# AC servo motor, 10 N m, for packaging and transfer lines

**Who and why**
- Plant operators run these axes themselves and pay for every repair. A failed sensor or cable connection should not cost a whole motor or a new machine alignment.
- Volume: 1,500 a year.

**Performance**
- 10 N m continuous at stall, 40 N m for 1 s, and 2.59 kW at 4000 rpm.
- Runs on the plants' drives: 300 V DC bus, 15 A continuous, 60 A peak (rms). They can advance the current with speed.
- Survives 6000 rpm for one minute, unplugged.
- Shaft load: 650 N sideways at the middle of the shaft extension and 100 N along it, either way. Bearing rating life 15,000 h at 4000 rpm.

**Fit**
- NEMA 56C face: 114.3 mm pilot, four 3/8-16 holes on 149.2 mm, face runout within 0.1 mm. Shaft 15.875 mm, 52.4 mm long, 3/16 in key.
- Within 145 mm square around the shaft, apart from the connectors, which may reach 110 mm above its axis.
- At most 270 mm behind the face, with the connectors turned any way.
- At most 14 kg.
- Existing M23 cables: 8-pin power, 16-pin signal. They must leave forwards, backwards or sideways.
- Position feedback: 2500 lines, index and commutation signals, 5 V. An overheat contact trips the drive.
- The machine holds its own load when power is off.

**Environment**
- -29 to 40 °C, IP54, no fan.

**Repair**
- Position sensor, connectors and their internal leads can be changed with the motor still on the machine.
- Bearings are standard sizes, and a workshop can change them without disturbing the winding.

**Cost**
- Factory cost €450, with tooling spread over five years.

---

## What the duty asks

At 4000 rpm, 2.59 kW is 2590 / 419 rad/s = 6.2 N m. Stall torque sizes the magnetics, and the 40 N m peak decides the shaft's steel and loads the rotor joints.

The bearings stand 151.5 mm apart, with the side load 44.7 mm ahead of the front one. The front bearing therefore carries 650 × (1 + 44.7/151.5) = 842 N and the rear one 192 N.

## Choosing the layout

| Question | Option | At the brief's limits | Result |
|---|---|---|---|
| Frame | Aluminium sleeve round the stack | A 6 mm wall makes 131 mm across and adds π × 125 × 6 × 101.5 mm³ × 2.7 g/cm³ = 0.65 kg. It fits. | Loses: a long bore to machine, and another joint in the heat path |
| | Bare stack between end castings | 119 mm across flats | Chosen |
| Winding | Coils spanning a pole | Winding factor 1.0 against 0.87, but longer end turns that cross | Loses on cost: its crossing end turns need more handwork |
| | One coil per tooth | Short end turns, machine wound | Chosen |
| Rotor core | One milled core, 98 mm long | Sixteen flats in two angular sets | Loses on machining cost |
| | Four identical pressed cores | 6,000 a year from one tool | Chosen |

## Ten newton metres from a 56 mm bore

The toothed iron is 96.5 mm long. Stall torque asks the gap for 10 / (π/2 × 0.056² × 0.0965) = 21 kPa of shear, a moderate figure for a fanless machine.

Twelve teeth, each 8.6 mm wide, carry 88 turns of 0.67 mm wire. A mean turn is 0.233 m, so a coil has 88 × 0.233 × 0.0172 / 0.353 = 1.0 Ω. Four parallel coils per phase, in star, give 0.50 Ω between lines before connections.

The turns balance current against voltage. The estimated constant is 57.7 V rms per 1000 rpm, which gives 57.7 × √3 / 104.7 = 0.954 N m/A and 10.5 A at stall, cold. The back-EMF crest at 4000 rpm is then 57.7 × 4 × √2 = 326 V, above the 300 V bus, so the drive must advance the current near full speed. Fewer turns would ease this but raise the current at stall and at the peak. The teeth saturate at 40 N m, so the peak needs an estimated 52 A warm.

## Holding 32 magnets

Each core has eight flat seats between 0.8 mm ribs. A 0.4 mm aramid band leaves 0.6 mm of running clearance. At 6000 rpm one row pulls outward with 8 × 0.0137 kg × 628² × 0.0243 m = 1050 N. That puts 1050 / 2π / (0.37 × 24.5 mm²) = 18 MPa in the band.

Twelve teeth and eight poles cog every 15°. A second shaft keyway turns the rear two rows by 7.5°, half that period, so the main cogging cancels.

Shrink fits carry the torque and keys set the angle. Should cores at the least interference, 0.008 mm, slip, their key still holds: two cores' 20 N m put 20,000 / 15 = 1330 N on its side, or 1330 / (3 × 37) = 12 MPa.

## A square face through a laminated frame

Five plain ring sheets at each end form a 102 mm register, ground true to the stator bore. Both castings enter it on 2.2 mm spigots, which bring the two bearings into line. At worst, spigot slack and position errors alone leave the rear one 2 × 0.045 + 0.025 + 0.015 = 0.13 mm off, which tilts the face by 0.13 mm across its bolt circle. Clamped faces out of parallel add to that.

The front 6205 bearing is held both ways, by shoulders, a circlip and a keeper, because thrust comes both ways. With 100 N of thrust and the 90 N spring its equivalent load is about 850 N. For a 14 kN bearing that gives (14,000/850)³ × 10⁶ / (60 × 4000) = 18,600 h.

The rear 6204 floats against a wave washer, which takes up stack length. An O-ring round its outer ring resists creep in the warm aluminium.

The shaft is 42CrMo4. Counting only the 13.1 mm circle left under the output keyway, 40 N m gives 90 MPa of shear. At the keyway's end the side load adds 650 × 16.8 = 10,900 N mm, or 49 MPa of bending. Together they make √(49² + 3 × 90²) = 163 MPa, against a yield of 650 MPa if the drawing asks for quenched and tempered steel.

## Getting wires out without mixing phases

Slot liners insulate the iron, and T-shaped wedges close the slots and part neighbouring coils. Four moulded carriers hold one star ring and three identical phase rings. Each carrier keys in one tooth on from the one below, so one ring shape serves all three phases. Resin fills both ends.

The three phase leads and the thermal switch's two leads pass through a window in the rear housing to a five-way plug. Soldering them straight to the receptacle would save the plug, but a damaged connector would then involve the potted winding.

The power harness runs from the plug's socket, and the signal cable from the encoder, to two rotatable M23 elbows. Earth has its own screw on the rear housing.

## Materials and making

| Pieces | Material | Process and its demands |
|---|---|---|
| Three housings and cover | A356 | Gravity die cast; at least 1° draft, 1.5 mm stock on most machined faces |
| Stator and end sheets | M400-50A | Stamped, varnish bonded |
| Shaft | 42CrMo4 | Turned, milled, seats ground |
| Rotor cores | Sintered steel | Pressed to a constant outline, bore ground |
| End insulators, ring carriers | PPS-GF40 | Moulded; one shape for each family |
| Slot liners | PPSU film | Cut flat, creased hot |
| Slot wedges | PPSU | Sawn from extruded profile |
| Connection rings | Copper | Laser cut and tinned; no press tool |
| Bearing keeper, encoder ring | 6061-T6 | Turned from tube |
| Encoder flexure | 301 spring steel | Laser cut |

Bearings, magnets, encoder, receptacles, plug, thermal switch, seals and screws are bought.

## Assembly and repair

The stator is stacked, bonded, ground, wound and potted as one unit. The rotor, with both bearings and the captive keeper, goes into the front housing, and four screws from the mounting face pull the keeper up. The stator passes over the rotor, the rear housing follows, and four M6 bolts clamp the frame. The encoder, feedback housing, connectors and cover close the rear.

With four cover screws out, the encoder's plug and flexure screws face an opening about 92 mm wide, and a short hex key reaches the set screws from the side. The encoder reaches only 30 mm from the axis. Its mounting ring turns under two clips to align the commutation tracks. For bearing work the encoder and feedback housing come off first, then the rear housing and the complete stator.

## Against the brief

| Target | Verdict |
|---|---|
| 10 N m at stall; 2.59 kW at 4000 rpm | To be tested; about 160 W of copper heat at stall, from which the winding's temperature must be worked out |
| 40 N m for 1 s | Shaft and core joints carry a single peak; fatigue at the output keyway to be worked out, torque to be tested |
| 300 V, 15 A, 60 A | Estimates 11.5 A and 52 A warm; to be tested. Full speed depends on current advance |
| 6000 rpm unplugged | Band at 18 MPa; complete rotor and encoder to be spin tested |
| Shaft loads, 15,000 h | Rating life met, 18,600 h; grease life when hot to be tested |
| NEMA 56C | The brief's sizes met; runout can miss, at 0.13 mm against 0.1 mm, so the spigots need closer fits and the clamped faces a tight parallelism limit; then to be measured |
| 145 mm square; 110 mm above axis | Met: 128 mm and 99 mm |
| 270 mm behind face | Met: 244 mm, worst connector angle |
| 14 kg | Met: 12.7 kg |
| M23 cables, feedback, overheat contact | Met; each elbow turns from forwards through its own side to backwards |
| No holding by the motor | Met; no brake fitted |
| -29 to 40 °C, IP54, no fan | No fan; ordinary FKM stops near -20 °C, so O-rings and gaskets need a low-temperature grade; cold sealing and IP54 to be tested |
| Repair on the machine; bearings | Met by the access and order above |
| 1,500 a year, €450 | Not costed; parts, labour and tooling over 7,500 motors must be priced before release. Bare stack, tooth coils, pressed cores, shared moulded parts and laser-cut rings serve it |

Three weak spots remain:
- The encoder may reach about 110 °C at rated output in 40 °C air, against its 120 °C rating. This estimate needs a full heat calculation; if it comes out hotter, a higher-rated encoder is needed.
- The thermal switch reacts too slowly for short peaks, so the drive must limit those; the buyer has yet to confirm that the plants' drives can.
- The shaft has a 0.25 mm gap ahead of the sealed bearing and no lip seal, so standing liquid at the face must be avoided. Whether the lines allow that is still to be asked; if not, the shaft's 24 mm land needs a lip seal.

design.py (build123d, millimetres) builds the pieces and their assembly, and ends with product, the parts list, where each made piece names the folder of its shop programs. Its other words: bodies: what moves as one, the first standing still; joins: how the copies of a body hold; joints: a tree, each at 0 in the pose drawn; holds_by: the pair that keeps a setting, or hand, or load; stops: copies that meet at the end of a range; cables: drawn only; order: each copy with the way it comes from, and how far; show: about six seconds of the product at work; stands: false if it is held, hung or bolted down; mounted: what a wall, door or bench holds; in_place: wound, tied or threaded where it sits; yearly: how many are made in a year; spec: the ratings, loads, sizes and flows of such a product; drives: what moves each axis; tolerances: datums, sizes and fits that matter, by piece. Part 1 of 3:

FILE: design.py
"""Brushless AC servo motor: 120 frame, NEMA 56C face, 10 N m, 4000 rpm, 8 poles, encoder, two M23 receptacles.

Pieces on the motor's axis are built along their own z, which runs from the shaft end to the cover; their y is up.
"""
import functools
import math

from build123d import *


# Stations along the axis, from the mounting face
SHEET = 0.5  # with its varnish
END_SHEETS = 5  # at each end of the stack
TOOTHED_SHEETS = 193
FRONT_LEN = 52
STACK_LEN = SHEET * (TOOTHED_SHEETS + 2 * END_SHEETS)  # gauged under the press, and brought within 0.25 by adding or leaving out toothed sheets
REAR_LEN = 28.5
FEEDBACK_LEN = 35.5
COVER_LEN = 10.7
REAR_AT = FRONT_LEN + STACK_LEN
FEEDBACK_AT = REAR_AT + REAR_LEN
COVER_AT = FEEDBACK_AT + FEEDBACK_LEN
BODY_LEN = COVER_AT + COVER_LEN
ACTIVE_LEN = SHEET * TOOTHED_SHEETS
ACTIVE_AT = FRONT_LEN + END_SHEETS * SHEET
ACTIVE_END = ACTIVE_AT + ACTIVE_LEN
MIDDLE = ACTIVE_AT + ACTIVE_LEN / 2

# The outline that all sections share
FRAME = 119  # across flats
FLAT = 73
SCALLOP_APEX = 37.5  # where the two walls of a scallop would meet
SCALLOP_R = 8
EDGE_R = 1.2
NOTCH_R = 0.5  # along the top of the stack: it shows a sheet that lies wrongly
FRONT_DRAFT = 1.5
DRAFT = 1
CORE_DRAFT = 2
STOCK = 1.5  # on machined faces of the castings
LEAD_IN = 0.5
NOSE_R = 0.4  # left in turned corners

# NEMA 56C mounting face and shaft end
FLANGE = 128
FLANGE_T = 12.5
FLANGE_R = 7
ROOT_R = 1.5
AXIS_Z = FLANGE / 2
PILOT_D = 114.3
PILOT_H = 3.2
BOLT_CIRCLE = 149.2
MOUNT_D, MOUNT_PITCH, MOUNT_DRILL = 9.525, 25.4 / 16, 8  # 3/8-16 UNC
OUTPUT_D = 15.875
OUTPUT_LEN = 52.4
OUTPUT_USABLE = 47.6
KEYWAY_W, KEYWAY_DEPTH, KEYWAY_LEN = 4.76, 2.75, 43  # for a 3/16 in square key
FACE_RECESS = (40, 51)  # inner and outer radius

# Joints between the sections
PITCH = {2.5: 0.45, 3: 0.5, 4: 0.7, 5: 0.8, 6: 1, 8: 1.25}
CLEAR = {2.5: 2.9, 3: 3.4, 4: 4.5, 5: 5.5, 6: 6.6}
COUNTERBORE = {4: 8, 5: 10, 6: 11}
STACK_REGISTER, STACK_SPIGOT, STACK_SPIGOT_H = 102, 101.98, 2.2  # they set the two bearings in line, and so the shaft square to the mounting face
REAR_REGISTER, REAR_SPIGOT, REAR_SPIGOT_H = 96, 95.94, 4
CORD, GLAND_W, GLAND_DEPTH = 2, 2.7, 1.5  # O-rings and their grooves
ROOM_R = 49  # round the end turns
LOBE = (29, 52)  # middle of a lobe of the outline
TIE_BOLTS = [(a * LOBE[0], b * LOBE[1]) for a, b in ((1, 1), (-1, 1), (-1, -1), (1, -1))]
TIE_BOLT_LEN, TIE_SEAT, TIE_THREAD = 130, 16.5, 15  # M6
FEEDBACK_SCREWS = [(y, x) for x, y in TIE_BOLTS]
FEEDBACK_SCREW_LEN, FEEDBACK_SEAT, FEEDBACK_THREAD = 35, 26, 11.5  # M5
COVER_SCREWS = [(a * 53.5, b * 19) for a, b in ((1, 1), (-1, 1), (-1, -1), (1, -1))]
COVER_SCREW_LEN, COVER_SEAT, COVER_THREAD = 14, 6, 10  # M4
DOWEL_D, DOWEL_LEN, DOWEL_DEPTH, DOWEL_CLEAR = 4, 10, 6, 4.2
PIN_D, PIN_LEN, PIN_DEPTH, PIN_WALL, PIN_SLOT = 4, 60, 6, 0.8, 0.5  # ISO 8752
FRONT_PIN, REAR_PIN = (LOBE[1], LOBE[0]), (-LOBE[1], -LOBE[0])
PILOT_HOLES = [FRONT_PIN, REAR_PIN]  # they lead the strip, and take the stacking mandrels and then the spring pins
FEEDBACK_DOWEL = (17, -54)

# Bearings and their seats
FRONT_BEARING = (25, 52, 15)  # 6205
REAR_BEARING = (20, 47, 14)  # 6204
RING_TIGHT = 0.01  # of the shaft in the inner rings
FRONT_SEAT_D, REAR_SEAT_D = FRONT_BEARING[0] + RING_TIGHT, REAR_BEARING[0] + RING_TIGHT
FLOATING_SEAT_D = REAR_BEARING[1] + 0.01  # G6: the rear outer ring slides in it
RING_WALL = 4.3  # of the inner rings
FRONT_BEARING_AT = 11
FRONT_WALL = 7
FRONT_RELIEF_D = 44
FRONT_HUB_R, FRONT_RIB = 32, 12
KEEPER_AT = FRONT_BEARING_AT + FRONT_BEARING[2]
KEEPER_NIP = 0.3  # its flange stays clear of the hub even at the bearing's least width
KEEPER_OD, KEEPER_ID, KEEPER_T, KEEPER_CIRCLE = 78, 32, 10, 65
KEEPER_PILOT, KEEPER_PILOT_H, KEEPER_RELIEF, KEEPER_FLOAT = 51.94, 3, 2, 1  # it floats that far before the shaft's collar stops it
FRONT_HUB_TOP = KEEPER_AT + KEEPER_PILOT_H - KEEPER_NIP
KEEPER_SCREW_LEN, KEEPER_SEAT = 35, 1  # M4, tightened to 1.2 N m
GUIDE_LEN, GUIDE_ANGLE, GUIDE_CLEAR, GUIDE_DEPTH = 30, 45, 4.3, 24  # the dowel that clocks the keeper before the bearing enters
SEAL_LAND_D, SHAFT_HOLE_D = 24, 24.5  # the narrow gap keeps dust out
CIRCLIP_T, CIRCLIP_GROOVE_D, CIRCLIP_GROOVE_W = 1.2, 23.9, 1.3  # DIN 471
REAR_BEARING_IN = 9.5  # from the end of the stack
WAVE_OD, WAVE_ID, WAVE_T, WAVE_H = 46.6, 39.2, 0.6, 2.2  # 3.9 high when free
SHIM = (39, 46.5, 0.5)  # between the wave washer and the aluminium; its thickness sets the preload
CREEP_CORD, CREEP_GROOVE_W, CREEP_GROOVE_D = 1.5, 2, 49.5  # an O-ring keeps the floating outer ring from turning in the warm aluminium
CREEP_RING_IN = REAR_BEARING_IN + REAR_BEARING[2] / 2
REAR_HUB_R, REAR_HUB_AT, WEB_T, REAR_HOLE_D = 28.5, 9.5, 6, 20
REAR_FLOOR = REAR_BEARING_IN + REAR_BEARING[2] + WAVE_H + SHIM[2]
WEB_TOP = REAR_LEN + REAR_SPIGOT_H
WINDOW_R, WINDOW_W = 40, 11  # for the leads
COVER_WALL, COVER_ROOM_R = 4, 43.5
LABEL = (60, 40, 0.2)

# Stator: 12 teeth with a coil on each
TEETH = 12
TOOTH_STEP = 360 / TEETH
BORE_D = 56
TOOTH_W, TOOTH_NECK, TOOTH_ROOT = 8.6, 30.3, 44.5
SLOT_MOUTH, SLOT_LIP, SLOT_R = 3, 29, 0.6
TURNS, WIRE_D = 88, 0.67  # 54% copper in a coil's section, where perfect layers would hold 104 turns
LINER_T, LINER_OVER = 0.25, 1.5  # it stands out past the iron at both ends
LINER_LIP, LINER_BEND_R = 2.4, 0.4  # its lips turn in under the tooth tips, and the wedge laps them
LINER_LEN = ACTIVE_LEN + 2 * LINER_OVER
COIL_FROM, COIL_TO, COIL_GAP = 31, TOOTH_ROOT - LINER_T - 0.1, 2.2  # the gap is the lane of a winding needle 1.8 wide
CAP_T, CAP_R, CAP_PLAY = 2.5, 1, 0.2  # the end insulator over a tooth, and its play to the liners
CAP_W, COIL_WINDOW = TOOTH_W - 2 * CAP_PLAY, TOOTH_W + 2 * LINER_T
CHEEK_AT, CHEEK_H, FENCE_H, FENCE_D, INSULATOR_D, INSULATOR_R = 28.8, 7, 12.5, 95, 96.6, 0.5
PEG_AT, PEG_D, PEG_LEN, PEG_HOLE, PEG_ANGLES = 46.5, 2.2, 3, 2.5, (0, 150, 210)  # they fit one way only
WEDGE_HEAD, WEDGE_STEM, WEDGE_PLAY, WEDGE_LEN = 6.4, 1.6, 0.05, LINER_LEN
LEAD_D, LEAD_HOLE, LEAD_AT = 1.4, 1.5, (38, 3)  # a coil's two ends, doubled and twisted
BUS_T, BUS_ID, BUS_OD = 1.5, 83, 90.8  # connection rings
TAB_W, TERMINAL_W, TERMINAL_R, TERMINAL_HOLE, TERMINAL_ANGLE = 3.6, 4.6, 38, 2.2, 6.5 * TOOTH_STEP
CARRIER_ID, CARRIER_OD, CARRIER_T, RIM_W, RIM_H = 66, 93.6, 1.5, 1.2, 1.6  # each ring lies in a carrier
FOOT_W, FOOT_H, FOOT_PLAY, FOOT_ANGLES = 4, 1.4, 0.15, (0, 90, 210)  # a carrier fits only one tooth on from the one below
NOSE_D, NOSE_PLAY, NOSE_ANGLE = 2, 0.15, 8  # it clocks the ring in its carrier
FUNNEL, TERMINAL_WAY = (3.2, 1.7), 3.2  # holes for the coils' ends and for the leads
BUS_STEP = CARRIER_T + RIM_H
PHASE_ANGLES = [TERMINAL_ANGLE + TOOTH_STEP * k for k in (1, 2, 3)]
POT_ID, POT_OD, POT_FRONT, POT_REAR = 59.4, 96.2, 13.5, 26.5
SWITCH_D, SWITCH_T, SWITCH_CAP_T = 8, 3.5, 0.5
SWITCH_R, SWITCH_Z, SWITCH_ANGLE = 37.5, 6.6, PHASE_ANGLES[-1] + TOOTH_STEP  # it lies on the coils of two phases
WINDOW_ANGLES = (PHASE_ANGLES[0], SWITCH_ANGLE)
POWER_WIRE, THIN_WIRE, ENCODER_CABLE = 2.8, 1.2, 4.5

# Rotor: 8 poles in four rows
POLES, ROWS, SKEW = 8, 4, 7.5
MAGNET_W, MAGNET_T, MAGNET_LEN, GLUE = 16.5, 5, 24.2, 0.03  # flat below and crowned above
CORE_FLATS, CORE_LEN, CORE_BORE, CORE_SEAT_D = 44, 24.5, 30, 30.03  # one core a row
RIB_H, RIB_PLAY, CORE_R, PUNCH_LAND = 0.8, 0.06, 0.3, 0.15  # ribs between the magnets' seats
ROTOR_D = CORE_FLATS + 2 * MAGNET_T
ROTOR_LEN = ROWS * CORE_LEN
ROTOR_AT = MIDDLE - ROTOR_LEN / 2
WRAP_T = 0.4
KEY_W, KEY_H, KEY_LEN, KEY_SUNK, HUB_KEYWAY = 8, 7, 45, 4, 3.3  # DIN 6885 A; the keys all but fill the keyways, for balance
KEY_PLAY = 0.1  # of a core's keyway, which stays as sintered and slides over its key
KEYS = [(MIDDLE - CORE_LEN, 0), (MIDDLE + CORE_LEN, SKEW)]  # place and angle: the second keyway skews the rear two rows
FRONT_SHOULDER_D, COLLAR_D, REAR_SHOULDER_D, NECK_D = 31, 36, 26, 14
COLLAR_AT = KEEPER_AT + KEEPER_T + KEEPER_FLOAT
CENTRE_D = 3.5

# Encoder and its mount
MOUNT_RING = (46, 60, 65)  # bore, body and flange
MOUNT_RING_H, MOUNT_FLANGE_T, MOUNT_SUNK, MOUNT_PLAY = 6, 3, 1.5, 0.08
MOUNT_AT = REAR_AT + WEB_TOP - MOUNT_SUNK
MOUNT_PAD_W, MOUNT_PAD_H = 8, 1.5  # two pads leave the flexure free above the ring
FLEXURE_T, FLEXURE_ID, FLEXURE_OD, FLEXURE_R = 0.3, 15, 22, 0.6
EAR_W, EAR_HOLE, LEG_W, STRUT_W = 7, 3.6, 1.5, 4
OUTER_EAR, INNER_EAR, EAR_ANGLES = 26.5, 17, (-40, 130)
CLIP_D, CLIP_T, CLIP_R, CLIP_ANGLES = 10.5, 3.5, 35.5, (160, 340)  # clear of all leads
CLIP_NIP = 0.2  # its step is that much lower than the flange
EARTH_R, EARTH_ANGLE, TAG_ANGLE, EARTH_WASHER_T = 40, 138, 25, 0.8
ENCODER_AT = MOUNT_AT + MOUNT_RING_H + FLEXURE_T
ENCODER_D, ENCODER_H, ENCODER_FOOT, BOARD_T = 42, 12.2, 1.2, 1.6
HUB_BORE, HUB_D, HUB_LEN, HUB_COLLAR_D, HUB_COLLAR_LEN = 10, 13, 25, 18, 6
HUB_AT = MOUNT_AT + 3
STUB_D, STUB_AT, STUB_FLAT, STUB_FLAT_LEN = 9.99, HUB_AT - 2.5, 4.5, 8  # 10 g6; the hub is fixed wherever the stack's length puts it
SET_SCREW_LEN, SET_SCREWS_AT = 4, HUB_LEN - HUB_COLLAR_LEN / 2  # M3
SHAFT_END = HUB_AT + HUB_LEN + 1
HEADER = (-15, 6, 5)  # place across the board, width and height

# The keyed plug of the stator's leads and its socket, beside the encoder; heights from the rear housing's web
LINK_WAYS, LINK_PITCH, LINK_FIRST, LINK_AT = 5, 5, 11, (30, 6)  # across and up to the floor of the socket
LINK_PLUG, LINK_IN, LINK_PLAY, LINK_WALL, LINK_BACK = (6.5, 20, 25.5), 10, 0.15, 1.1, 8
LINK_BARB, LINK_LATCH_W, LINK_KEY = 0.6, 4, 1.5
LINK_FOOT_W, LINK_FOOT_T, LINK_SCREWS = 9, 4, [(39, -0.5), (39, 10.5)]  # M3

# M23 rotatable receptacles; heights from the underside of the base
PAD_Z = 59.2  # the milled top of the feedback housing, above the axis
SOCKET_AT, SOCKET_Y = 203.3, 15
GASKET_T, GASKET_SQUEEZE = 1, 0.2
SOCKET_Z = AXIS_Z + PAD_Z + GASKET_T - GASKET_SQUEEZE
BASE, BASE_R, BASE_T, BASE_PAD, BASE_HOLES = 26, 3, 4, 6, 19.8
BASE_SLOPE = 35  # of the cone that blends the neck into the flange
BASE_SCREW_LEN, BASE_THREAD = 10, 6.3  # M3
LEAD_WAY_D = 16
GROMMET_ID, GROMMET_LEN, GROMMET_SLANT = 14, 16.6, 19  # the sleeve that lines a lead way
NECK_OD, NECK_H, SLEEVE_D = 25, 9.6, 19
SWIVEL = 95  # each way from outward
HOOD_W, HOOD_BACK, HOOD_TOP, HOOD_BACK_R = 26, 14, 39, 11
BARREL_Z, BARREL_D, BARREL_BORE, COLLAR_OD = 24, 22.6, 19.6, 25.4  # M23 x 1
SIGNAL_NOSE, SIGNAL_MOUTH = 18.5, 36.3  # ahead of the swivel's axis
POWER_NOSE, POWER_MOUTH, POWER_TIP_D, POWER_TIP_LEN = 22, 39.6, 21.2, 5.3
FLUTE_AT, FLUTE_R, PARTING_LINE = (14.7, 9.5), 4, 0.1  # hollows down the elbow's back corners; the die's seam along the hood
LID_SCREWS, LID_SEAT, LID_SCREW_LEN = [(7.4, 9.6), (7.4, -9.6)], 35.6, 8
INSERT_LEN, INSERT_DEPTH = 11, 10
PIN_SUNK, EARTH_PIN_SUNK = 0.9, 0.1  # behind the mouth: the earth makes first
EARTH_PIN, POWER_PINS = (0, 5.8), [(5.2, 1.6), (0, 0), (-5.2, 1.6)]  # M23 power insert: PE at the key, then U, V and W
AUXILIARY_PINS = [(5.2, -3.4), (1.9, -5.8), (-1.9, -5.8), (-5.2, -3.4)]

UP = (Align.CENTER, Align.CENTER, Align.MIN)


def tan(degrees):
    return math.tan(math.radians(degrees))


def polar(radius, degrees):
    return radius * math.cos(math.radians(degrees)), radius * math.sin(math.radians(degrees))


def turn(point, degrees):
    return polar(math.hypot(*point), math.degrees(math.atan2(point[1], point[0])) + degrees)


def outline(points, plane=Plane.XY):
    """A face through corners (a, b); a third number rounds that corner."""
    with BuildSketch(plane) as sketch:
        with BuildLine():
            Polyline([p[:2] for p in points], close=True)
        make_face()
        for a, b, radius in (p for p in points if len(p) == 3):
            fillet(sketch.vertices().sort_by_distance((a, b, 0))[0], radius)
    return sketch.sketch


def is_corner(sketch, vertex):
    ways = [edge % end for edge in sketch.edges() for end in (0, 1) if (edge @ end - Vector(vertex)).length < 1e-4]
    return ways[0].cross(ways[1]).length > 0.05


def section(points):
    """Half a section through the axis: corners (radius, z)."""
    return outline(points, Plane.XZ)


def frame_corners(grow=0.0, top=0.0):
    """The cross with four scallops, grown all round; top raises its upper flat."""
    half, flat, apex = FRAME / 2 + grow, FLAT / 2 + grow, SCALLOP_APEX + grow
    quarter = [((half, flat), EDGE_R + grow), ((apex, apex), SCALLOP_R - grow), ((flat, half), EDGE_R + grow)]
    corners = [(*turn(p, 90 * k), r) for k in range(4) for p, r in quarter]
    return [(x, y + top * (y > half - 1), r) for x, y, r in corners]


def frame(z, grow=0.0, top=0.0):
    return outline(frame_corners(grow, top), Plane.XY.offset(z))


def drilled(d, depth):
    """A blind hole down from z = 0, with the drill's point."""
    with BuildPart() as hole:
        revolve(section([(0, 0), (d / 2, 0), (d / 2, -depth), (0, -depth - d / 2 / tan(59))]), Axis.Z)
    return hole.part


def drill_depth(d, thread):
    return thread + 3 * PITCH[d]


def tapped(d, thread):
    """A blind metric thread down from z = 0, in its core hole."""
    with BuildPart() as hole:
        add(drilled(d - PITCH[d], drill_depth(d, thread)))
        Cylinder(d / 2, thread, align=(Align.CENTER, Align.CENTER, Align.MAX))
    return hole.part


def counterbored(d, seat, length):
    """A screw's way from z = 0 to length; its head bears at seat."""
    with BuildPart() as hole:
        Cylinder(CLEAR[d] / 2, length, align=UP)
        with Locations((0, 0, seat)):
            Cylinder(COUNTERBORE[d] / 2, length - seat, align=UP)
    return hole.part


def on_face(z, points, facing=1):
    """Places on the face at z; facing is -1 for a face that looks toward the shaft end."""
    return [Location((x, y, z), (0 if facing > 0 else 180, 0, 0)) for x, y in points]


def band(inner_r, outer_r, z0, z1):
    return section([(inner_r, z0), (outer_r, z0), (outer_r, z1), (inner_r, z1)])


MOUNT_HOLES = [polar(BOLT_CIRCLE / 2, 45 + 90 * k) for k in range(4)]
KEEPER_SCREWS = [polar(KEEPER_CIRCLE / 2, 90 * k) for k in range(4)]
CLIP_SCREWS = [polar(CLIP_R, a) for a in CLIP_ANGLES]
EARTH_SCREW = polar(EARTH_R, EARTH_ANGLE)
GUIDE_DOWEL = polar(KEEPER_CIRCLE / 2, GUIDE_ANGLE)
PEGS = [polar(PEG_AT, a) for a in PEG_ANGLES]
BASE_SCREWS = [(a * BASE_HOLES / 2, b * BASE_HOLES / 2) for a in (-1, 1) for b in (-1, 1)]
OUTER_EARS = [polar(OUTER_EAR, EAR_ANGLES[0] + a) for a in (0, 180)]
INNER_EARS = [polar(INNER_EAR, EAR_ANGLES[1] + a) for a in (0, 180)]
BEYOND = FLANGE  # a radius outside every casting


# Housings: gravity die castings, turned and drilled


def cast_spigot(d, height, z, way):
    """A spigot with its stock, on the face at z."""
    r, face, end = d / 2 + STOCK, z + way * STOCK, z + way * (height + STOCK)
    return section([(0, end), (r, end), (r + 0.2, face, 1.5), (r + 2.2, face), (r + 2.2, z), (0, z)])


@functools.cache
def front_casting():
    hub_top, mouth = FRONT_HUB_TOP + STOCK, FRONT_LEN + STACK_SPIGOT_H + STOCK
    nose, slope = -PILOT_H - STOCK, tan(CORE_DRAFT)
    room_r = ROOM_R - slope * (mouth - hub_top)
    seat_r, relief_r, hole_r = FRONT_BEARING[1] / 2 - STOCK, FRONT_RELIEF_D / 2 - STOCK, SHAFT_HOLE_D / 2 - STOCK
    with BuildPart() as casting:
        with BuildSketch(Plane.XY.offset(-STOCK)):
            RectangleRounded(FLANGE, FLANGE, FLANGE_R)
        extrude(amount=FLANGE_T + STOCK, taper=DRAFT)
        fillet(casting.faces().sort_by(Axis.Z)[-1].edges(), 1)
        extrude(frame(FLANGE_T, (FRONT_LEN - FLANGE_T) * tan(FRONT_DRAFT)), amount=FRONT_LEN + STOCK - FLANGE_T, taper=FRONT_DRAFT)
        fillet(casting.faces().filter_by(Plane.XY).filter_by_position(Axis.Z, FLANGE_T - 0.1, FLANGE_T + 0.1)[0].inner_wires()[0].edges(), ROOT_R)
        revolve(cast_spigot(PILOT_D, PILOT_H, 0, -1), Axis.Z)
        revolve(cast_spigot(STACK_SPIGOT, STACK_SPIGOT_H, FRONT_LEN, 1), Axis.Z)
        # recess in the face, room for the end turns, cored bearing seat
        inner, outer = FACE_RECESS
        revolve(section([(inner, nose), (inner + 1, 0, 2), (outer - 1, 0, 2), (outer, nose)]), Axis.Z, mode=Mode.SUBTRACT)
        revolve(section([(0, nose), (hole_r - 0.5, nose), (hole_r, FRONT_WALL - STOCK), (relief_r - 0.3, FRONT_WALL - STOCK, 1.5), (relief_r, FRONT_BEARING_AT + STOCK),
                         (seat_r - slope * FRONT_BEARING[2], FRONT_BEARING_AT + STOCK, 1.5), (seat_r, hub_top), (room_r, hub_top, 2), (ROOM_R, mouth), (0, mouth)]), Axis.Z, mode=Mode.SUBTRACT)
        # five pockets leave a hub on ribs, one for each screw and the dowel of the keeper
        with BuildSketch(Plane.XY.offset(hub_top)) as pockets:
            Circle(room_r - 2)
            Circle(FRONT_HUB_R, mode=Mode.SUBTRACT)
            Rectangle(FLANGE, FRONT_RIB, mode=Mode.SUBTRACT)
            Rectangle(FRONT_RIB, FLANGE, mode=Mode.SUBTRACT)
            Rectangle(FLANGE, FRONT_RIB, rotation=GUIDE_ANGLE, align=(Align.MIN, Align.CENTER), mode=Mode.SUBTRACT)
            fillet(pockets.vertices(), 4)
        extrude(amount=FRONT_WALL - hub_top, taper=CORE_DRAFT, mode=Mode.SUBTRACT)
        fillet(casting.edges().filter_by_position(Axis.Z, FRONT_WALL - 0.01, FRONT_WALL + 0.01).filter_by(lambda e: FRONT_HUB_R < math.hypot(*tuple(e @ 0.5)[:2]) < ROOM_R), 2.5)
    return casting.part


# What the lathe leaves, as (radius, z) from the axis outward
FRONT_FACE = [(0, -PILOT_H), (PILOT_D / 2 - LEAD_IN, -PILOT_H), (PILOT_D / 2, LEAD_IN - PILOT_H), (PILOT_D / 2, 0, NOSE_R), (BEYOND, 0)]
FRONT_BORE = [(SHAFT_HOLE_D / 2, -PILOT_H), (SHAFT_HOLE_D / 2, FRONT_WALL), (FRONT_RELIEF_D / 2, FRONT_WALL, NOSE_R), (FRONT_RELIEF_D / 2, FRONT_BEARING_AT),
              (FRONT_BEARING[1] / 2, FRONT_BEARING_AT, NOSE_R), (FRONT_BEARING[1] / 2, FRONT_HUB_TOP - LEAD_IN), (FRONT_BEARING[1] / 2 + LEAD_IN, FRONT_HUB_TOP),
              (KEEPER_OD / 2 + 1, FRONT_HUB_TOP, NOSE_R), (KEEPER_OD / 2 + 1, FRONT_HUB_TOP + 2 * STOCK)]


def spigot(d, height, z, way):
    """A spigot that stands on the face at z and points that way."""
    return [(0, z + way * height), (d / 2 - LEAD_IN, z + way * height), (d / 2, z + way * (height - LEAD_IN)), (d / 2, z, NOSE_R), (BEYOND, z)]


def outside(face, way):
    """All that lies beyond a turned face."""
    far = face[0][1] + way * 4 * STOCK
    return section([*face, (BEYOND, far), (0, far)])


def inside(bore):
    return section([(0, bore[0][1]), *bore, (0, bore[-1][1])])


def make_front_housing():
    with BuildPart() as housing:
        add(front_casting())
        revolve(outside(FRONT_FACE, -1), Axis.Z, mode=Mode.SUBTRACT)
        revolve(outside(spigot(STACK_SPIGOT, STACK_SPIGOT_H, FRONT_LEN, 1), 1), Axis.Z, mode=Mode.SUBTRACT)
        revolve(inside(FRONT_BORE), Axis.Z, mode=Mode.SUBTRACT)
        revolve(band(STACK_REGISTER / 2, STACK_REGISTER / 2 + GLAND_W, FRONT_LEN - GLAND_DEPTH, FRONT_LEN + STACK_SPIGOT_H), Axis.Z, mode=Mode.SUBTRACT)
        with Locations(MOUNT_HOLES):
            Cylinder(MOUNT_D / 2, FLANGE_T, align=UP, mode=Mode.SUBTRACT)
        with Locations(on_face(FRONT_HUB_TOP, KEEPER_SCREWS, -1)):
            add(counterbored(4, FRONT_HUB_TOP - KEEPER_SEAT, FRONT_HUB_TOP + PILOT_H), mode=Mode.SUBTRACT)
        with Locations(on_face(FRONT_HUB_TOP, [GUIDE_DOWEL])):
            add(drilled(GUIDE_CLEAR, GUIDE_DEPTH), mode=Mode.SUBTRACT)
            Cone(GUIDE_CLEAR / 2, GUIDE_CLEAR / 2 + LEAD_IN, LEAD_IN, align=(Align.CENTER, Align.CENTER, Align.MAX), mode=Mode.SUBTRACT)
        with Locations(on_face(FRONT_LEN, TIE_BOLTS)):
            add(tapped(6, TIE_THREAD), mode=Mode.SUBTRACT)
        with Locations(on_face(FRONT_LEN, [FRONT_PIN])):
            add(drilled(PIN_D, PIN_DEPTH + 1), mode=Mode.SUBTRACT)
    return housing.part


@functools.cache
def rear_casting():
    mouth, back, slope = -STACK_SPIGOT_H - STOCK, WEB_TOP + STOCK, tan(CORE_DRAFT)
    hub_top, web = REAR_HUB_AT - STOCK, WEB_TOP - WEB_T
    seat_r, hole_r = REAR_BEARING[1] / 2 - STOCK, REAR_HOLE_D / 2 - STOCK
    with BuildPart() as casting:
        extrude(frame(REAR_LEN + STOCK, (REAR_LEN + STOCK) * tan(DRAFT)), amount=-REAR_LEN - 2 * STOCK, taper=DRAFT)
        revolve(cast_spigot(STACK_SPIGOT, STACK_SPIGOT_H, 0, -1), Axis.Z)
        revolve(cast_spigot(REAR_SPIGOT, REAR_SPIGOT_H, REAR_LEN, 1), Axis.Z)
        # room for the end turns round the hub, and the cored bearing seat
        revolve(section([(0, mouth), (ROOM_R, mouth), (ROOM_R - slope * (web - mouth), web, 3), (REAR_HUB_R + slope * (web - hub_top), web, 3), (REAR_HUB_R, hub_top),
                         (seat_r, hub_top), (seat_r - slope * (REAR_FLOOR - REAR_HUB_AT), REAR_FLOOR - STOCK, 1.5), (hole_r, REAR_FLOOR - STOCK), (hole_r - 0.5, back), (0, back)]), Axis.Z, mode=Mode.SUBTRACT)
    return casting.part


REAR_SEAT = [(REAR_HUB_R + 1, REAR_HUB_AT - 2 * STOCK), (REAR_HUB_R + 1, REAR_HUB_AT), (FLOATING_SEAT_D / 2 + LEAD_IN, REAR_HUB_AT), (FLOATING_SEAT_D / 2, REAR_HUB_AT + LEAD_IN),
             (FLOATING_SEAT_D / 2, REAR_FLOOR, NOSE_R), (REAR_HOLE_D / 2, REAR_FLOOR)]
MOUNT_RECESS = [(REAR_HOLE_D / 2, WEB_TOP - MOUNT_SUNK), (MOUNT_RING[2] / 2, WEB_TOP - MOUNT_SUNK, NOSE_R), (MOUNT_RING[2] / 2, WEB_TOP - 0.3), (MOUNT_RING[2] / 2 + 0.3, WEB_TOP)]


def make_rear_housing():
    with BuildPart() as housing:
        add(rear_casting())
        revolve(outside(spigot(STACK_SPIGOT, STACK_SPIGOT_H, 0, -1), -1), Axis.Z, mode=Mode.SUBTRACT)
        revolve(outside(spigot(REAR_SPIGOT, REAR_SPIGOT_H, REAR_LEN, 1), 1), Axis.Z, mode=Mode.SUBTRACT)
        revolve(inside(REAR_SEAT + MOUNT_RECESS), Axis.Z, mode=Mode.SUBTRACT)
        revolve(band(0, CREEP_GROOVE_D / 2, CREEP_RING_IN - CREEP_GROOVE_W / 2, CREEP_RING_IN + CREEP_GROOVE_W / 2), Axis.Z, mode=Mode.SUBTRACT)
        revolve(band(STACK_REGISTER / 2, STACK_REGISTER / 2 + GLAND_W, -STACK_SPIGOT_H, GLAND_DEPTH), Axis.Z, mode=Mode.SUBTRACT)
        with BuildSketch(Plane.XY.offset(WEB_TOP)):
            with BuildLine(mode=Mode.PRIVATE) as middle:
                CenterArc((0, 0), WINDOW_R, WINDOW_ANGLES[0], WINDOW_ANGLES[1] - WINDOW_ANGLES[0])
            SlotArc(middle.wire(), WINDOW_W)
        extrude(amount=WEB_T + 3, dir=(0, 0, -1), mode=Mode.SUBTRACT)
        with Locations(TIE_BOLTS):
            add(counterbored(6, TIE_SEAT, REAR_LEN), mode=Mode.SUBTRACT)
        with Locations(on_face(REAR_LEN, FEEDBACK_SCREWS)):
            add(tapped(5, FEEDBACK_THREAD), mode=Mode.SUBTRACT)
        with Locations(on_face(0, [REAR_PIN], -1)):
            add(drilled(PIN_D, PIN_DEPTH + 1), mode=Mode.SUBTRACT)
        with Locations(on_face(REAR_LEN, [FEEDBACK_DOWEL])):
            add(drilled(DOWEL_D, DOWEL_DEPTH + 1), mode=Mode.SUBTRACT)
        with Locations(on_face(WEB_TOP, CLIP_SCREWS + LINK_SCREWS, -1)):
            Cylinder(3 / 2, WEB_T + 1, align=UP, mode=Mode.SUBTRACT)
        with Locations(on_face(WEB_TOP, [EARTH_SCREW], -1)):
            Cylinder(4 / 2, WEB_T + 1, align=UP, mode=Mode.SUBTRACT)
    return housing.part


@functools.cache
def feedback_casting():
    length, bore_r = FEEDBACK_LEN + 2 * STOCK, REAR_REGISTER / 2 - 1
    with BuildPart() as casting:
        extrude(frame(-STOCK, (REAR_LEN + STOCK) * tan(DRAFT), top=0.7), amount=length, taper=DRAFT)
        revolve(inside([(bore_r - length * tan(CORE_DRAFT), -STOCK), (bore_r, FEEDBACK_LEN + STOCK)]), Axis.Z, mode=Mode.SUBTRACT)
    return casting.part


def register(z, way):
    """The bore for a spigot, with the O-ring's recess at its mouth; way points into the metal."""
    r, seal_r, depth = REAR_REGISTER / 2, REAR_REGISTER / 2 + GLAND_W, REAR_SPIGOT_H + 0.5
    return [(seal_r, z), (seal_r, z + way * GLAND_DEPTH, NOSE_R), (r + 0.3, z + way * GLAND_DEPTH), (r, z + way * (GLAND_DEPTH + 0.3)), (r, z + way * depth, NOSE_R), (r - 4, z + way * depth)]


def make_feedback_housing():
    top = Plane((0, PAD_Z, SOCKET_AT - FEEDBACK_AT), x_dir=(1, 0, 0), z_dir=(0, 1, 0))
    with BuildPart() as housing:
        add(feedback_casting())
        split(bisect_by=Plane.XY, keep=Keep.TOP)
        split(bisect_by=Plane.XY.offset(FEEDBACK_LEN), keep=Keep.BOTTOM)
        split(bisect_by=top, keep=Keep.BOTTOM)
        revolve(inside(register(0, 1)), Axis.Z, mode=Mode.SUBTRACT)
        revolve(inside(register(FEEDBACK_LEN, -1)), Axis.Z, mode=Mode.SUBTRACT)
        with Locations(FEEDBACK_SCREWS):
            add(counterbored(5, FEEDBACK_SEAT, FEEDBACK_LEN), mode=Mode.SUBTRACT)
        with Locations(on_face(FEEDBACK_LEN, COVER_SCREWS)):
            add(tapped(4, COVER_THREAD), mode=Mode.SUBTRACT)
        with Locations(on_face(0, [FEEDBACK_DOWEL], -1)):
            add(drilled(DOWEL_CLEAR, DOWEL_DEPTH), mode=Mode.SUBTRACT)
        with Locations(top):
            with Locations((SOCKET_Y, 0), (-SOCKET_Y, 0)):
                Cylinder(LEAD_WAY_D / 2, 25, align=(Align.CENTER, Align.CENTER, Align.MAX), mode=Mode.SUBTRACT)
                with Locations(BASE_SCREWS):
                    add(tapped(3, BASE_THREAD), mode=Mode.SUBTRACT)
    return housing.part


@functools.cache
def cover_casting():
    mouth = -REAR_SPIGOT_H - STOCK
    with BuildPart() as casting:
        extrude(frame(-STOCK), amount=COVER_LEN + STOCK, taper=DRAFT)
        fillet(casting.faces().sort_by(Axis.Z)[-1].edges(), 0.8)
        revolve(cast_spigot(REAR_SPIGOT, REAR_SPIGOT_H, 0, -1), Axis.Z)
        revolve(inside([(COVER_ROOM_R, mouth), (COVER_ROOM_R - 0.6, COVER_LEN - COVER_WALL, 3), (1, COVER_LEN - COVER_WALL)]), Axis.Z, mode=Mode.SUBTRACT)
    return casting.part


def make_rear_cover():
    with BuildPart() as cover:
        add(cover_casting())
        revolve(outside(spigot(REAR_SPIGOT, REAR_SPIGOT_H, 0, -1), -1), Axis.Z, mode=Mode.SUBTRACT)
        with Locations(COVER_SCREWS):
            add(counterbored(4, COVER_SEAT, COVER_LEN), mode=Mode.SUBTRACT)
    return cover.part


KEEPER_OUTSIDE = [(KEEPER_PILOT / 2 - LEAD_IN, 0), (KEEPER_PILOT / 2, LEAD_IN), (KEEPER_PILOT / 2, KEEPER_PILOT_H, NOSE_R), (KEEPER_OD / 2, KEEPER_PILOT_H)]
KEEPER_BORE = [(FRONT_RELIEF_D / 2, 0), (FRONT_RELIEF_D / 2, KEEPER_RELIEF, NOSE_R), (KEEPER_ID / 2, KEEPER_RELIEF)]


def make_bearing_keeper():
    """It rides on the shaft, captive between bearing and collar, until its pilot enters the bearing's seat."""
    with BuildPart() as keeper:
        revolve(section([*KEEPER_OUTSIDE, (KEEPER_OD / 2, KEEPER_T), (KEEPER_ID / 2 + LEAD_IN, KEEPER_T), (KEEPER_ID / 2, KEEPER_T - LEAD_IN), *KEEPER_BORE[::-1]]), Axis.Z)
        with Locations(KEEPER_SCREWS):
            Cylinder(4 / 2, KEEPER_T, align=UP, mode=Mode.SUBTRACT)
        with Locations(GUIDE_DOWEL):
            Cylinder(DOWEL_D / 2, KEEPER_T, align=UP, mode=Mode.SUBTRACT)
    return keeper.part


# Stator. A tooth lies along x; so does a slot, in its own functions.


def in_slot(along, across):
    """A point beside the tooth below a slot, as the slot sees it."""
    return turn((along, across), -TOOTH_STEP / 2)


def both_sides(half):
    return [*half, *((p[0], -p[1], *p[2:]) for p in reversed(half) if abs(p[1]) > 1e-6)]


SLOT_END = TOOTH_ROOT / math.cos(math.radians(TOOTH_STEP / 2))
SLOT = both_sides([(BORE_D / 2 - 1, -SLOT_MOUTH / 2), (SLOT_LIP, -SLOT_MOUTH / 2), (*in_slot(TOOTH_NECK, TOOTH_W / 2), SLOT_R), (*in_slot(TOOTH_ROOT, TOOTH_W / 2), SLOT_R), (SLOT_END, 0, SLOT_R)])


def sheet_blank():
    with BuildSketch() as blank:
        add(frame(0))
        with Locations((0, FRAME / 2)):
            Circle(NOTCH_R, mode=Mode.SUBTRACT)
        with Locations(TIE_BOLTS):
            Circle(CLEAR[6] / 2, mode=Mode.SUBTRACT)
        with Locations(PILOT_HOLES):
            Circle(PIN_D / 2, mode=Mode.SUBTRACT)
    return blank.sketch


def make_stator_lamination():
    with BuildPart() as lamination:
        with BuildSketch():
            add(sheet_blank())
            Circle(BORE_D / 2, mode=Mode.SUBTRACT)
            with PolarLocations(0, TEETH, TOOTH_STEP / 2):
                add(outline(SLOT), mode=Mode.SUBTRACT)
            with Locations(PEGS):
                Circle(PEG_HOLE / 2, mode=Mode.SUBTRACT)
        extrude(amount=SHEET)
    return lamination.part


def make_end_lamination():
    with BuildPart() as lamination:
        with BuildSketch():
            add(sheet_blank())
            Circle(STACK_REGISTER / 2, mode=Mode.SUBTRACT)
        extrude(amount=SHEET)
    return lamination.part


TIP_CORNER = Vector(in_slot(TOOTH_NECK, TOOTH_W / 2))
TIP_WAY = (Vector(SLOT_LIP, -SLOT_MOUTH / 2) - TIP_CORNER).normalized()  # along the back of a tooth's tip, toward the mouth
TIP_ANGLE = TIP_WAY.get_angle(Vector(in_slot(-1, 0)))


def on_tip(along, inset):
    """A point over the back of a tooth's tip, measured from the tooth's flank."""
    return tuple(TIP_CORNER + TIP_WAY * along + Vector(TIP_WAY.Y, -TIP_WAY.X) * inset)[:2]


def liner_side(inset, radius):
    return both_sides([on_tip(LINER_LIP, inset), (*on_tip(inset * tan(TIP_ANGLE / 2), inset), radius),
                       (*in_slot(TOOTH_ROOT - inset, TOOTH_W / 2 + inset), radius), (SLOT_END * (1 - inset / TOOTH_ROOT), 0, radius)])


def make_slot_liner():
    with BuildPart() as liner:
        extrude(outline(liner_side(0, LINER_BEND_R + LINER_T) + liner_side(LINER_T, LINER_BEND_R)[::-1]), amount=LINER_LEN, dir=(0, 0, 1))
    return liner.part


WEDGE_EDGE = on_tip((-WEDGE_HEAD / 2 - on_tip(0, LINER_T + WEDGE_PLAY)[1]) / TIP_WAY.Y, LINER_T + WEDGE_PLAY)
WEDGE_TOP = [((COIL_FROM - WEDGE_PLAY) / math.cos(math.radians(TOOTH_STEP / 2)) - width / 2 * tan(TOOTH_STEP / 2), -width / 2) for width in (WEDGE_HEAD, WEDGE_STEM)]
WEDGE = both_sides([on_tip(LINER_LIP, LINER_T + WEDGE_PLAY), WEDGE_EDGE, *WEDGE_TOP, (SLOT_END - 0.6, -WEDGE_STEM / 2)])


def make_slot_wedge():
    """Its head lies on the liner's lips and closes the slot, and its stem parts the two phases in it."""
    with BuildPart() as wedge:
        extrude(outline(WEDGE), amount=WEDGE_LEN, dir=(0, 0, 1))
    return wedge.part


def foot_notches(first=0):
    """Room for the feet of a ring carrier, down from z = 0."""
    with BuildPart() as notches:
        with Locations([Rot(0, 0, first + a) * Pos(CARRIER_OD / 2 - RIM_W, 0) for a in FOOT_ANGLES]):
            Box(4 * RIM_W, FOOT_W + FOOT_PLAY, RIM_H, align=(Align.CENTER, Align.CENTER, Align.MAX))
    return notches.part


@functools.cache
def make_end_insulator():
    fence = TOOTH_ROOT + CAP_PLAY
    with BuildPart() as insulator:
        with BuildSketch():
            Circle(INSULATOR_D / 2)
        extrude(amount=CAP_T, taper=DRAFT)
        with BuildSketch(Plane.XY.offset(CAP_T)):
            Circle(FENCE_D / 2)
        extrude(amount=FENCE_H - CAP_T, taper=DRAFT)
        fillet(insulator.faces().filter_by(Plane.XY).sort_by(Axis.Z)[1].inner_wires()[0].edges(), INSULATOR_R)
        with BuildSketch(Plane.XY.offset(FENCE_H)):
            RegularPolygon(fence + FENCE_H * tan(DRAFT), TEETH, major_radius=False, rotation=TOOTH_STEP / 2)
        extrude(amount=-FENCE_H, taper=DRAFT, mode=Mode.SUBTRACT)
        with Locations((0, 0, FENCE_H)):
            add(foot_notches(), mode=Mode.SUBTRACT)
        with PolarLocations(0, TEETH):
            add(tooth_cap())
        with Locations(on_face(0, PEGS, -1)):
            Cone(PEG_D / 2, PEG_D / 2 - 0.15, PEG_LEN, align=UP)
    return insulator.part


def cheek():
    """It keeps a coil's end out of the bore."""
    with BuildPart() as wall:
        with BuildSketch():
            with Locations((CHEEK_AT, 0)):
                Rectangle(COIL_FROM - CAP_PLAY - CHEEK_AT, CAP_W + CAP_PLAY, align=(Align.MIN, Align.CENTER))
        extrude(amount=CHEEK_H, taper=DRAFT)
    return wall.part


def tooth_cap():
    with BuildPart() as cap:
        extrude(outline([(-CAP_W / 2, 0), (CAP_W / 2, 0), (CAP_W / 2 - 0.04, CAP_T, CAP_R), (0.04 - CAP_W / 2, CAP_T, CAP_R)], Plane.YZ.offset(COIL_FROM - 1)), amount=TOOTH_ROOT - COIL_FROM + 2, dir=(1, 0, 0))
        add(cheek())
    return cap.part


def coil_build(along):
    """How thick the winding lies, that far out along its tooth."""
    return along * tan(TOOTH_STEP / 2) - COIL_GAP / 2 / math.cos(math.radians(TOOTH_STEP / 2)) - COIL_WINDOW / 2


def coil_envelope():
    """A coil with its tooth filled in; the middle of the stack is at z = 0."""
    with BuildPart() as envelope:
        with BuildSketch(Plane.YZ.offset(COIL_TO)):
            build = coil_build(COIL_TO)
            RectangleRounded(COIL_WINDOW + 2 * build, ACTIVE_LEN + 2 * (CAP_T + build), CAP_R + build)
        extrude(amount=COIL_FROM - COIL_TO, taper=TOOTH_STEP / 2)
    return envelope.part


LEADS = [(LEAD_AT[0], -LEAD_AT[1]), LEAD_AT]  # start and finish
LEAD_END = FENCE_H + 4 * BUS_STEP + 0.6


def make_coil():
    """Needle wound on its tooth; its two ends stand up through the carriers and connection rings."""
    with BuildPart() as coil:
        add(coil_envelope())
        with BuildSketch(Plane.YZ.offset(COIL_FROM)):
            RectangleRounded(COIL_WINDOW, ACTIVE_LEN + 2 * CAP_T, CAP_R)
        extrude(amount=COIL_TO - COIL_FROM, mode=Mode.SUBTRACT)
        with Locations(on_face(ACTIVE_LEN / 2 + CAP_T + 1, LEADS)):
            Cylinder(LEAD_D / 2, LEAD_END - CAP_T - 1, align=UP)
    return coil.part


def ring_tabs(phase):
    """Each tab of a connection ring: the place of its hole, its width and the hole's size."""
    if phase:
        return [(turn(LEADS[0], 90 * k), TAB_W, LEAD_HOLE) for k in range(4)] + [(polar(TERMINAL_R, TERMINAL_ANGLE), TERMINAL_W, TERMINAL_HOLE)]
    return [(turn(LEADS[1], TOOTH_STEP * k), TAB_W, LEAD_HOLE) for k in range(TEETH)]


NOSE_AT = polar(CARRIER_OD / 2 - RIM_W, NOSE_ANGLE)


def ring_blank(tabs, outer):
    with BuildSketch() as blank:
        Circle(outer / 2)
        Circle(BUS_ID / 2, mode=Mode.SUBTRACT)
        for hole, width, _ in tabs:
            SlotCenterPoint(Vector(hole).normalized() * (math.hypot(*hole) + BUS_ID / 2 + 1) / 2, hole, width)
    return blank.sketch


def connection_ring(tabs):
    with BuildPart() as ring:
        with BuildSketch():
            add(ring_blank(tabs, BUS_OD))
            with Locations(NOSE_AT):
                Circle(NOSE_D / 2 + NOSE_PLAY, mode=Mode.SUBTRACT)
            for hole, _, d in tabs:
                with Locations(hole):
                    Circle(d / 2, mode=Mode.SUBTRACT)
        extrude(amount=BUS_T)
    return ring.part


@functools.cache
def make_phase_ring():
    return connection_ring(ring_tabs(True))


@functools.cache
def make_star_ring():
    return connection_ring(ring_tabs(False))


def make_ring_carrier():
    """A tray that seats one connection ring and parts it from the next; its funnels lead the coils' ends into the ring's holes."""
    outer, rim = CARRIER_OD / 2, CARRIER_OD / 2 - RIM_W
    with BuildPart() as carrier:
        revolve(section([(CARRIER_ID / 2, 0), (outer, 0), (outer, BUS_STEP), (rim + 0.3, BUS_STEP), (rim, BUS_STEP - 0.3), (rim, CARRIER_T), (CARRIER_ID / 2, CARRIER_T)]), Axis.Z)
        with Locations(NOSE_AT):
            Cylinder(NOSE_D / 2, BUS_STEP - 0.3, align=UP)
        with Locations((0, 0, BUS_STEP)):
            add(foot_notches(TOOTH_STEP), mode=Mode.SUBTRACT)
        with BuildSketch():
            with Locations([Rot(0, 0, a) * Pos(rim, 0) for a in FOOT_ANGLES]):
                Rectangle(4 * RIM_W, FOOT_W)
            Circle(outer, mode=Mode.INTERSECT)
            Circle(rim, mode=Mode.SUBTRACT)
        extrude(amount=-FOOT_H)
        with PolarLocations(0, TEETH):
            with Locations(LEADS):
                Cone(FUNNEL[0] / 2, FUNNEL[1] / 2, CARRIER_T, align=UP, mode=Mode.SUBTRACT)
        with PolarLocations(TERMINAL_R, TEETH, TOOTH_STEP / 2):
            Cylinder(TERMINAL_WAY / 2, CARRIER_T, align=UP, mode=Mode.SUBTRACT)
    return carrier.part


def make_thermal_switch():
    with BuildPart() as switch:
        with Locations((0, 0, SWITCH_CAP_T)):
            Cylinder(SWITCH_D / 2, SWITCH_T, align=UP)
    return switch.part

def make_switch_cap():
    """The switch is sold in it: layers of aramid and polyester between its can and the winding."""
    with BuildPart() as cap:
        Cylinder(SWITCH_D / 2 + SWITCH_CAP_T, SWITCH_T + 2 * SWITCH_CAP_T, align=UP)
        add(make_thermal_switch(), mode=Mode.SUBTRACT)
        with Locations((SWITCH_D / 5, 0, SWITCH_T)):
            Cylinder(TERMINAL_WAY / 2, 2 * SWITCH_CAP_T, align=UP, mode=Mode.SUBTRACT)
    return cap.part


# Places on the rear end of the stack; the first carrier holds the star ring
CARRIER_PLACES = [Location((0, 0, FENCE_H + BUS_STEP * k), (0, 0, TOOTH_STEP * k)) for k in range(4)]
RING_PLACES = [place * Pos(0, 0, CARRIER_T) for place in CARRIER_PLACES]
SWITCH_PLACE = Rot(0, 0, SWITCH_ANGLE) * Pos(SWITCH_R, 0, SWITCH_Z) * Rot(0, -TOOTH_STEP / 2, 0)
SWITCH_TOP = SWITCH_Z + SWITCH_T + 2 * SWITCH_CAP_T
SWITCH_LEADS = [turn((TERMINAL_R, side * 0.7), SWITCH_ANGLE) for side in (1, -1)]


def potting(height):
    """Resin round the end turns; its mould seals on the end insulator's rim."""
    draft = (height - CAP_T) * tan(CORE_DRAFT)  # as in the housings, which it clears by 0.8 mm
    with BuildPart() as resin:
        revolve(section([(POT_ID / 2, CAP_T), (POT_OD / 2, CAP_T), (POT_OD / 2 - draft, height, 1), (POT_ID / 2 + draft, height, 1)]), Axis.Z)
        add(make_end_insulator(), mode=Mode.SUBTRACT)
        with Locations((0, 0, -ACTIVE_LEN / 2)):
            with PolarLocations(0, TEETH):
                add(coil_envelope(), mode=Mode.SUBTRACT)
    return resin.part


def make_front_potting():
    return potting(POT_FRONT)


def make_rear_potting():
    """The narrow gaps inside the carriers fill too"""
    with BuildPart() as resin:
        add(potting(POT_REAR))
        with PolarLocations(0, TEETH):
            with Locations(LEADS):
                Cylinder(LEAD_D / 2 + GLUE, LEAD_END, align=UP, mode=Mode.SUBTRACT)
        with Locations(CARRIER_PLACES[0]):
            add(foot_notches(), mode=Mode.SUBTRACT)
        for k, place in enumerate(CARRIER_PLACES):
            with Locations(place):
                add(tube(CARRIER_ID, CARRIER_OD, CARRIER_T), mode=Mode.SUBTRACT)
            extrude(RING_PLACES[k] * ring_blank(ring_tabs(k > 0), CARRIER_OD), amount=RIM_H, dir=(0, 0, 1), mode=Mode.SUBTRACT)
        with Locations(SWITCH_PLACE):
            Cylinder(SWITCH_D / 2 + SWITCH_CAP_T, SWITCH_T + 2 * SWITCH_CAP_T, align=UP, mode=Mode.SUBTRACT)
        with Locations([place * Pos(*polar(TERMINAL_R, TERMINAL_ANGLE)) for place in RING_PLACES[1:]] + [Pos(*polar(TERMINAL_R, SWITCH_ANGLE), SWITCH_TOP - 1)]):
            Cylinder(TERMINAL_WAY / 2, POT_REAR, align=UP, mode=Mode.SUBTRACT)
    return resin.part


# Rotor

REAR_BEARING_AT = REAR_AT + REAR_BEARING_IN
OUTPUT_ROOT = OUTPUT_USABLE - OUTPUT_LEN
# The shaft's steps, each as (diameter, where it ends, radius at its root)
FRONT_STEPS = [(OUTPUT_D, OUTPUT_ROOT, 1.2), (SEAL_LAND_D, FRONT_WALL, NOSE_R), (FRONT_SEAT_D, KEEPER_AT, 0.8), (FRONT_SHOULDER_D, COLLAR_AT, 0.8)]
REAR_STEPS = [(STUB_D, STUB_AT, 0.8), (NECK_D, REAR_BEARING_AT + REAR_BEARING[2] + 0.5, 1.2), (REAR_SEAT_D, REAR_BEARING_AT, 0.8),
              (REAR_SHOULDER_D, ROTOR_AT + ROTOR_LEN + 0.5, 1.2), (CORE_SEAT_D, ROTOR_AT, NOSE_R)]


def stepped(steps, start, way):
    """From one end of the shaft up to the collar; every step begins with a chamfer."""
    points, last = [], 0
    for d, end, root in [*steps, (COLLAR_D, None, 0)]:
        edge = 0.8 if not points else min(LEAD_IN, (d - last) / 2 - points[-1][2] - 0.01)
        if edge < 0.3:  # a low step is one slope
            points[-1] = (last / 2, start - way * 1)
            points.append((d / 2, start + way * 0.5))
        else:
            points += [(d / 2 - edge, start), (d / 2, start + way * edge)]
        if end is not None:
            points.append((d / 2, end, root))
        start, last = end, d
    return points


SHAFT_FRONT = stepped(FRONT_STEPS, -OUTPUT_LEN, 1)
SHAFT_REAR = stepped(REAR_STEPS, SHAFT_END, -1)


def make_shaft():
    centre = CENTRE_D / 2 / tan(30)
    with BuildPart() as shaft:
        revolve(section([(0, centre - OUTPUT_LEN), (CENTRE_D / 2, -OUTPUT_LEN), *SHAFT_FRONT, *SHAFT_REAR[::-1], (CENTRE_D / 2, SHAFT_END), (0, SHAFT_END - centre)]), Axis.Z)
        revolve(band(CIRCLIP_GROOVE_D / 2, COLLAR_D / 2, FRONT_BEARING_AT - CIRCLIP_GROOVE_W, FRONT_BEARING_AT), Axis.Z, mode=Mode.SUBTRACT)
        with Locations((0, STUB_FLAT, SHAFT_END)):  # the flat for the encoder's set screw
            Box(STUB_D, STUB_D, STUB_FLAT_LEN, align=(Align.CENTER, Align.MIN, Align.MAX), mode=Mode.SUBTRACT)
        with BuildSketch(Plane.ZX.offset(OUTPUT_D / 2 - KEYWAY_DEPTH)):
            with Locations((-OUTPUT_LEN, 0)):
                SlotOverall(2 * KEYWAY_LEN, KEYWAY_W)
        for z, angle in KEYS:
            with BuildSketch(Plane((0, 0, z), x_dir=(0, 0, 1), z_dir=(*polar(1, 90 + angle), 0)).offset(CORE_BORE / 2 - KEY_SUNK)):
                SlotOverall(KEY_LEN, KEY_W)
        extrude(amount=KEY_H, mode=Mode.SUBTRACT)
    return shaft.part


def core_outline():
    """Eight flat seats between low ribs."""
    seat, half = CORE_FLATS / 2, MAGNET_W / 2 + RIB_PLAY
    pole = [(seat + RIB_H, -half, CORE_R), (seat, -half), (seat, half), (seat + RIB_H, half, CORE_R)]
    return outline([(*turn(p[:2], 360 / POLES * k), *p[2:]) for k in range(POLES) for p in pole])


def core_hole(bore):
    with BuildSketch() as hole:
        Circle(bore / 2)
        RectangleRounded(CORE_BORE / 2 + HUB_KEYWAY, KEY_W + KEY_PLAY, CORE_R, align=(Align.MIN, Align.CENTER))
    return hole.sketch


def rotor_core(bore):
    """Alike at both ends; each lead-in ends in a land for the punch."""
    land = CORE_BORE / 2 + PUNCH_LAND
    with BuildPart() as core:
        extrude(core_outline(), amount=CORE_LEN, dir=(0, 0, 1))
        extrude(core_hole(bore), amount=CORE_LEN, dir=(0, 0, 1), mode=Mode.SUBTRACT)
        for z, way in ((0, 1), (CORE_LEN, -1)):
            revolve(inside([(land + LEAD_IN, z), (land, z + way * LEAD_IN)]), Axis.Z, mode=Mode.SUBTRACT)
    return core.part


def make_rotor_core():
    return rotor_core(CORE_BORE)


def make_magnet():
    with BuildPart() as magnet:
        with BuildSketch():
            Circle(ROTOR_D / 2)
            with Locations((CORE_FLATS / 2 + GLUE, 0)):
                Rectangle(2 * MAGNET_T, MAGNET_W, align=(Align.MIN, Align.CENTER), mode=Mode.INTERSECT)
        extrude(amount=MAGNET_LEN)
    return magnet.part


def tube(bore, outer, length):
    with BuildPart() as ring:
        revolve(band(bore / 2, outer / 2, 0, length), Axis.Z)
    return ring.part


def make_rotor_wrap():
    return tube(ROTOR_D + 2 * GLUE, ROTOR_D + 2 * WRAP_T, ROTOR_LEN)


def make_core_key():
    with BuildPart() as key:
        with BuildSketch():
            SlotOverall(KEY_LEN, KEY_W)
        extrude(amount=KEY_H)
        chamfer(key.edges().group_by(Axis.Z)[0] + key.edges().group_by(Axis.Z)[-1], 0.3)
    return key.part


# Encoder mount

MOUNT_FLANGE_D = MOUNT_RING[2] - MOUNT_PLAY


def make_encoder_ring():
    bore, body, flange = MOUNT_RING[0] / 2, MOUNT_RING[1] / 2, MOUNT_FLANGE_D / 2
    with BuildPart() as ring:
        revolve(section([(bore, 0), (flange - LEAD_IN, 0), (flange, LEAD_IN), (flange, MOUNT_FLANGE_T), (body, MOUNT_FLANGE_T, NOSE_R), (body, MOUNT_RING_H), (bore, MOUNT_RING_H)]), Axis.Z)
        with BuildSketch(Plane.XY.offset(MOUNT_RING_H)):
            Circle(flange)
            Rectangle(2 * flange, MOUNT_PAD_W, mode=Mode.SUBTRACT)
        extrude(amount=-MOUNT_PAD_H, mode=Mode.SUBTRACT)
        with PolarLocations(OUTER_EAR, 2):
            Cylinder(3 / 2, MOUNT_RING_H, align=UP, mode=Mode.SUBTRACT)
    return ring.part


def make_encoder_flexure():
    """Two pairs of crossed legs on one strut: stiff against turning, soft across the shaft, along it and against tilt."""
    (outer_x, outer_y), (inner_x, inner_y) = OUTER_EARS[0], INNER_EARS[0]
    with BuildPart() as flexure:
        with BuildSketch() as flat:
            Circle(FLEXURE_OD / 2)
            SlotCenterPoint((0, 0), (outer_x, inner_y), STRUT_W)
            with PolarLocations(0, 2):
                with Locations((outer_x, inner_y)):
                    Rectangle(LEG_W, inner_y - outer_y, align=(Align.CENTER, Align.MAX))
                    Rectangle(outer_x - inner_x, LEG_W, align=(Align.MAX, Align.CENTER))
            with Locations(OUTER_EARS + INNER_EARS):
                Circle(EAR_W / 2)
            fillet(flat.vertices().filter_by(lambda v: is_corner(flat.sketch, v)), FLEXURE_R)
            Circle(FLEXURE_ID / 2, mode=Mode.SUBTRACT)
            with Locations(OUTER_EARS + INNER_EARS):
                Circle(EAR_HOLE / 2, mode=Mode.SUBTRACT)
        extrude(amount=FLEXURE_T)
    return flexure.part


def make_encoder_clip():
    """A synchro clamp: its lip lies on the ring's flange, and its screw tips it onto its heel."""
    with BuildPart() as clip:
        Cylinder(CLIP_D / 2, CLIP_T, align=UP)
        Cylinder(CLEAR[3] / 2, CLIP_T, align=UP, mode=Mode.SUBTRACT)
        with Locations((-CLIP_R, 0)):
            Cylinder(MOUNT_RING[2] / 2 + 0.2, MOUNT_FLANGE_T - MOUNT_SUNK - CLIP_NIP, align=UP, mode=Mode.SUBTRACT)
    return clip.part


# The bought encoder: hub and code disc turn, body and board stand

DISC_AT, DISC_D, DISC_T = ENCODER_H - 2, 34, 1


def make_encoder_body():
    rim, bore, floor = ENCODER_D / 2, HUB_D / 2 + 0.05, ENCODER_FOOT + 4
    with BuildPart() as body:
        revolve(section([(bore, ENCODER_FOOT), (rim, ENCODER_FOOT, 1), (rim, ENCODER_H), (rim - 2, ENCODER_H), (rim - 2, floor), (bore + 3.5, floor), (bore + 3.5, DISC_AT - 1.5), (bore, DISC_AT - 1.5)]), Axis.Z)
        with Locations(INNER_EARS):
            Cylinder(EAR_W / 2, floor + 2, align=UP)
            Cylinder(3 / 2, floor + 1, align=UP, mode=Mode.SUBTRACT)
        with Locations((DISC_D / 2 - 2.5, 0, floor)):
            Cylinder(2.5, DISC_AT - floor - 1, align=UP)  # the lamp
    return body.part


def make_encoder_board():
    with BuildPart() as board:
        with BuildSketch():
            Circle(ENCODER_D / 2)
            Circle(HUB_D / 2 + 1, mode=Mode.SUBTRACT)
        extrude(amount=BOARD_T)
        with Locations((DISC_D / 2 - 2.5, 0, -0.6)):
            Box(5, 7, 0.6, align=UP)  # the detector
        with Locations((0, 0, BOARD_T)):
            with PolarLocations(ENCODER_D / 3, 3, -90, 270):
                Box(4, 10, 1.5, align=UP)  # line drivers and comparator
    return board.part


def make_encoder_plug():
    """The keyed 16-way plug in its header."""
    with BuildPart() as plug:
        Box(HEADER[1], 17, HEADER[2], align=UP)
        with Locations((HEADER[1] / 2, 0, 0)):
            Box(1.6, 4, HEADER[2], align=UP)
    return plug.part


SET_SCREWS = [(90, STUB_FLAT), (0, STUB_D / 2)]  # angle, and the radius that its tip bears on


def radial(angle, radius, z):
    """A place whose z points away from the axis."""
    return Plane((*polar(radius, angle), z), x_dir=(0, 0, 1), z_dir=(*polar(1, angle), 0)).location
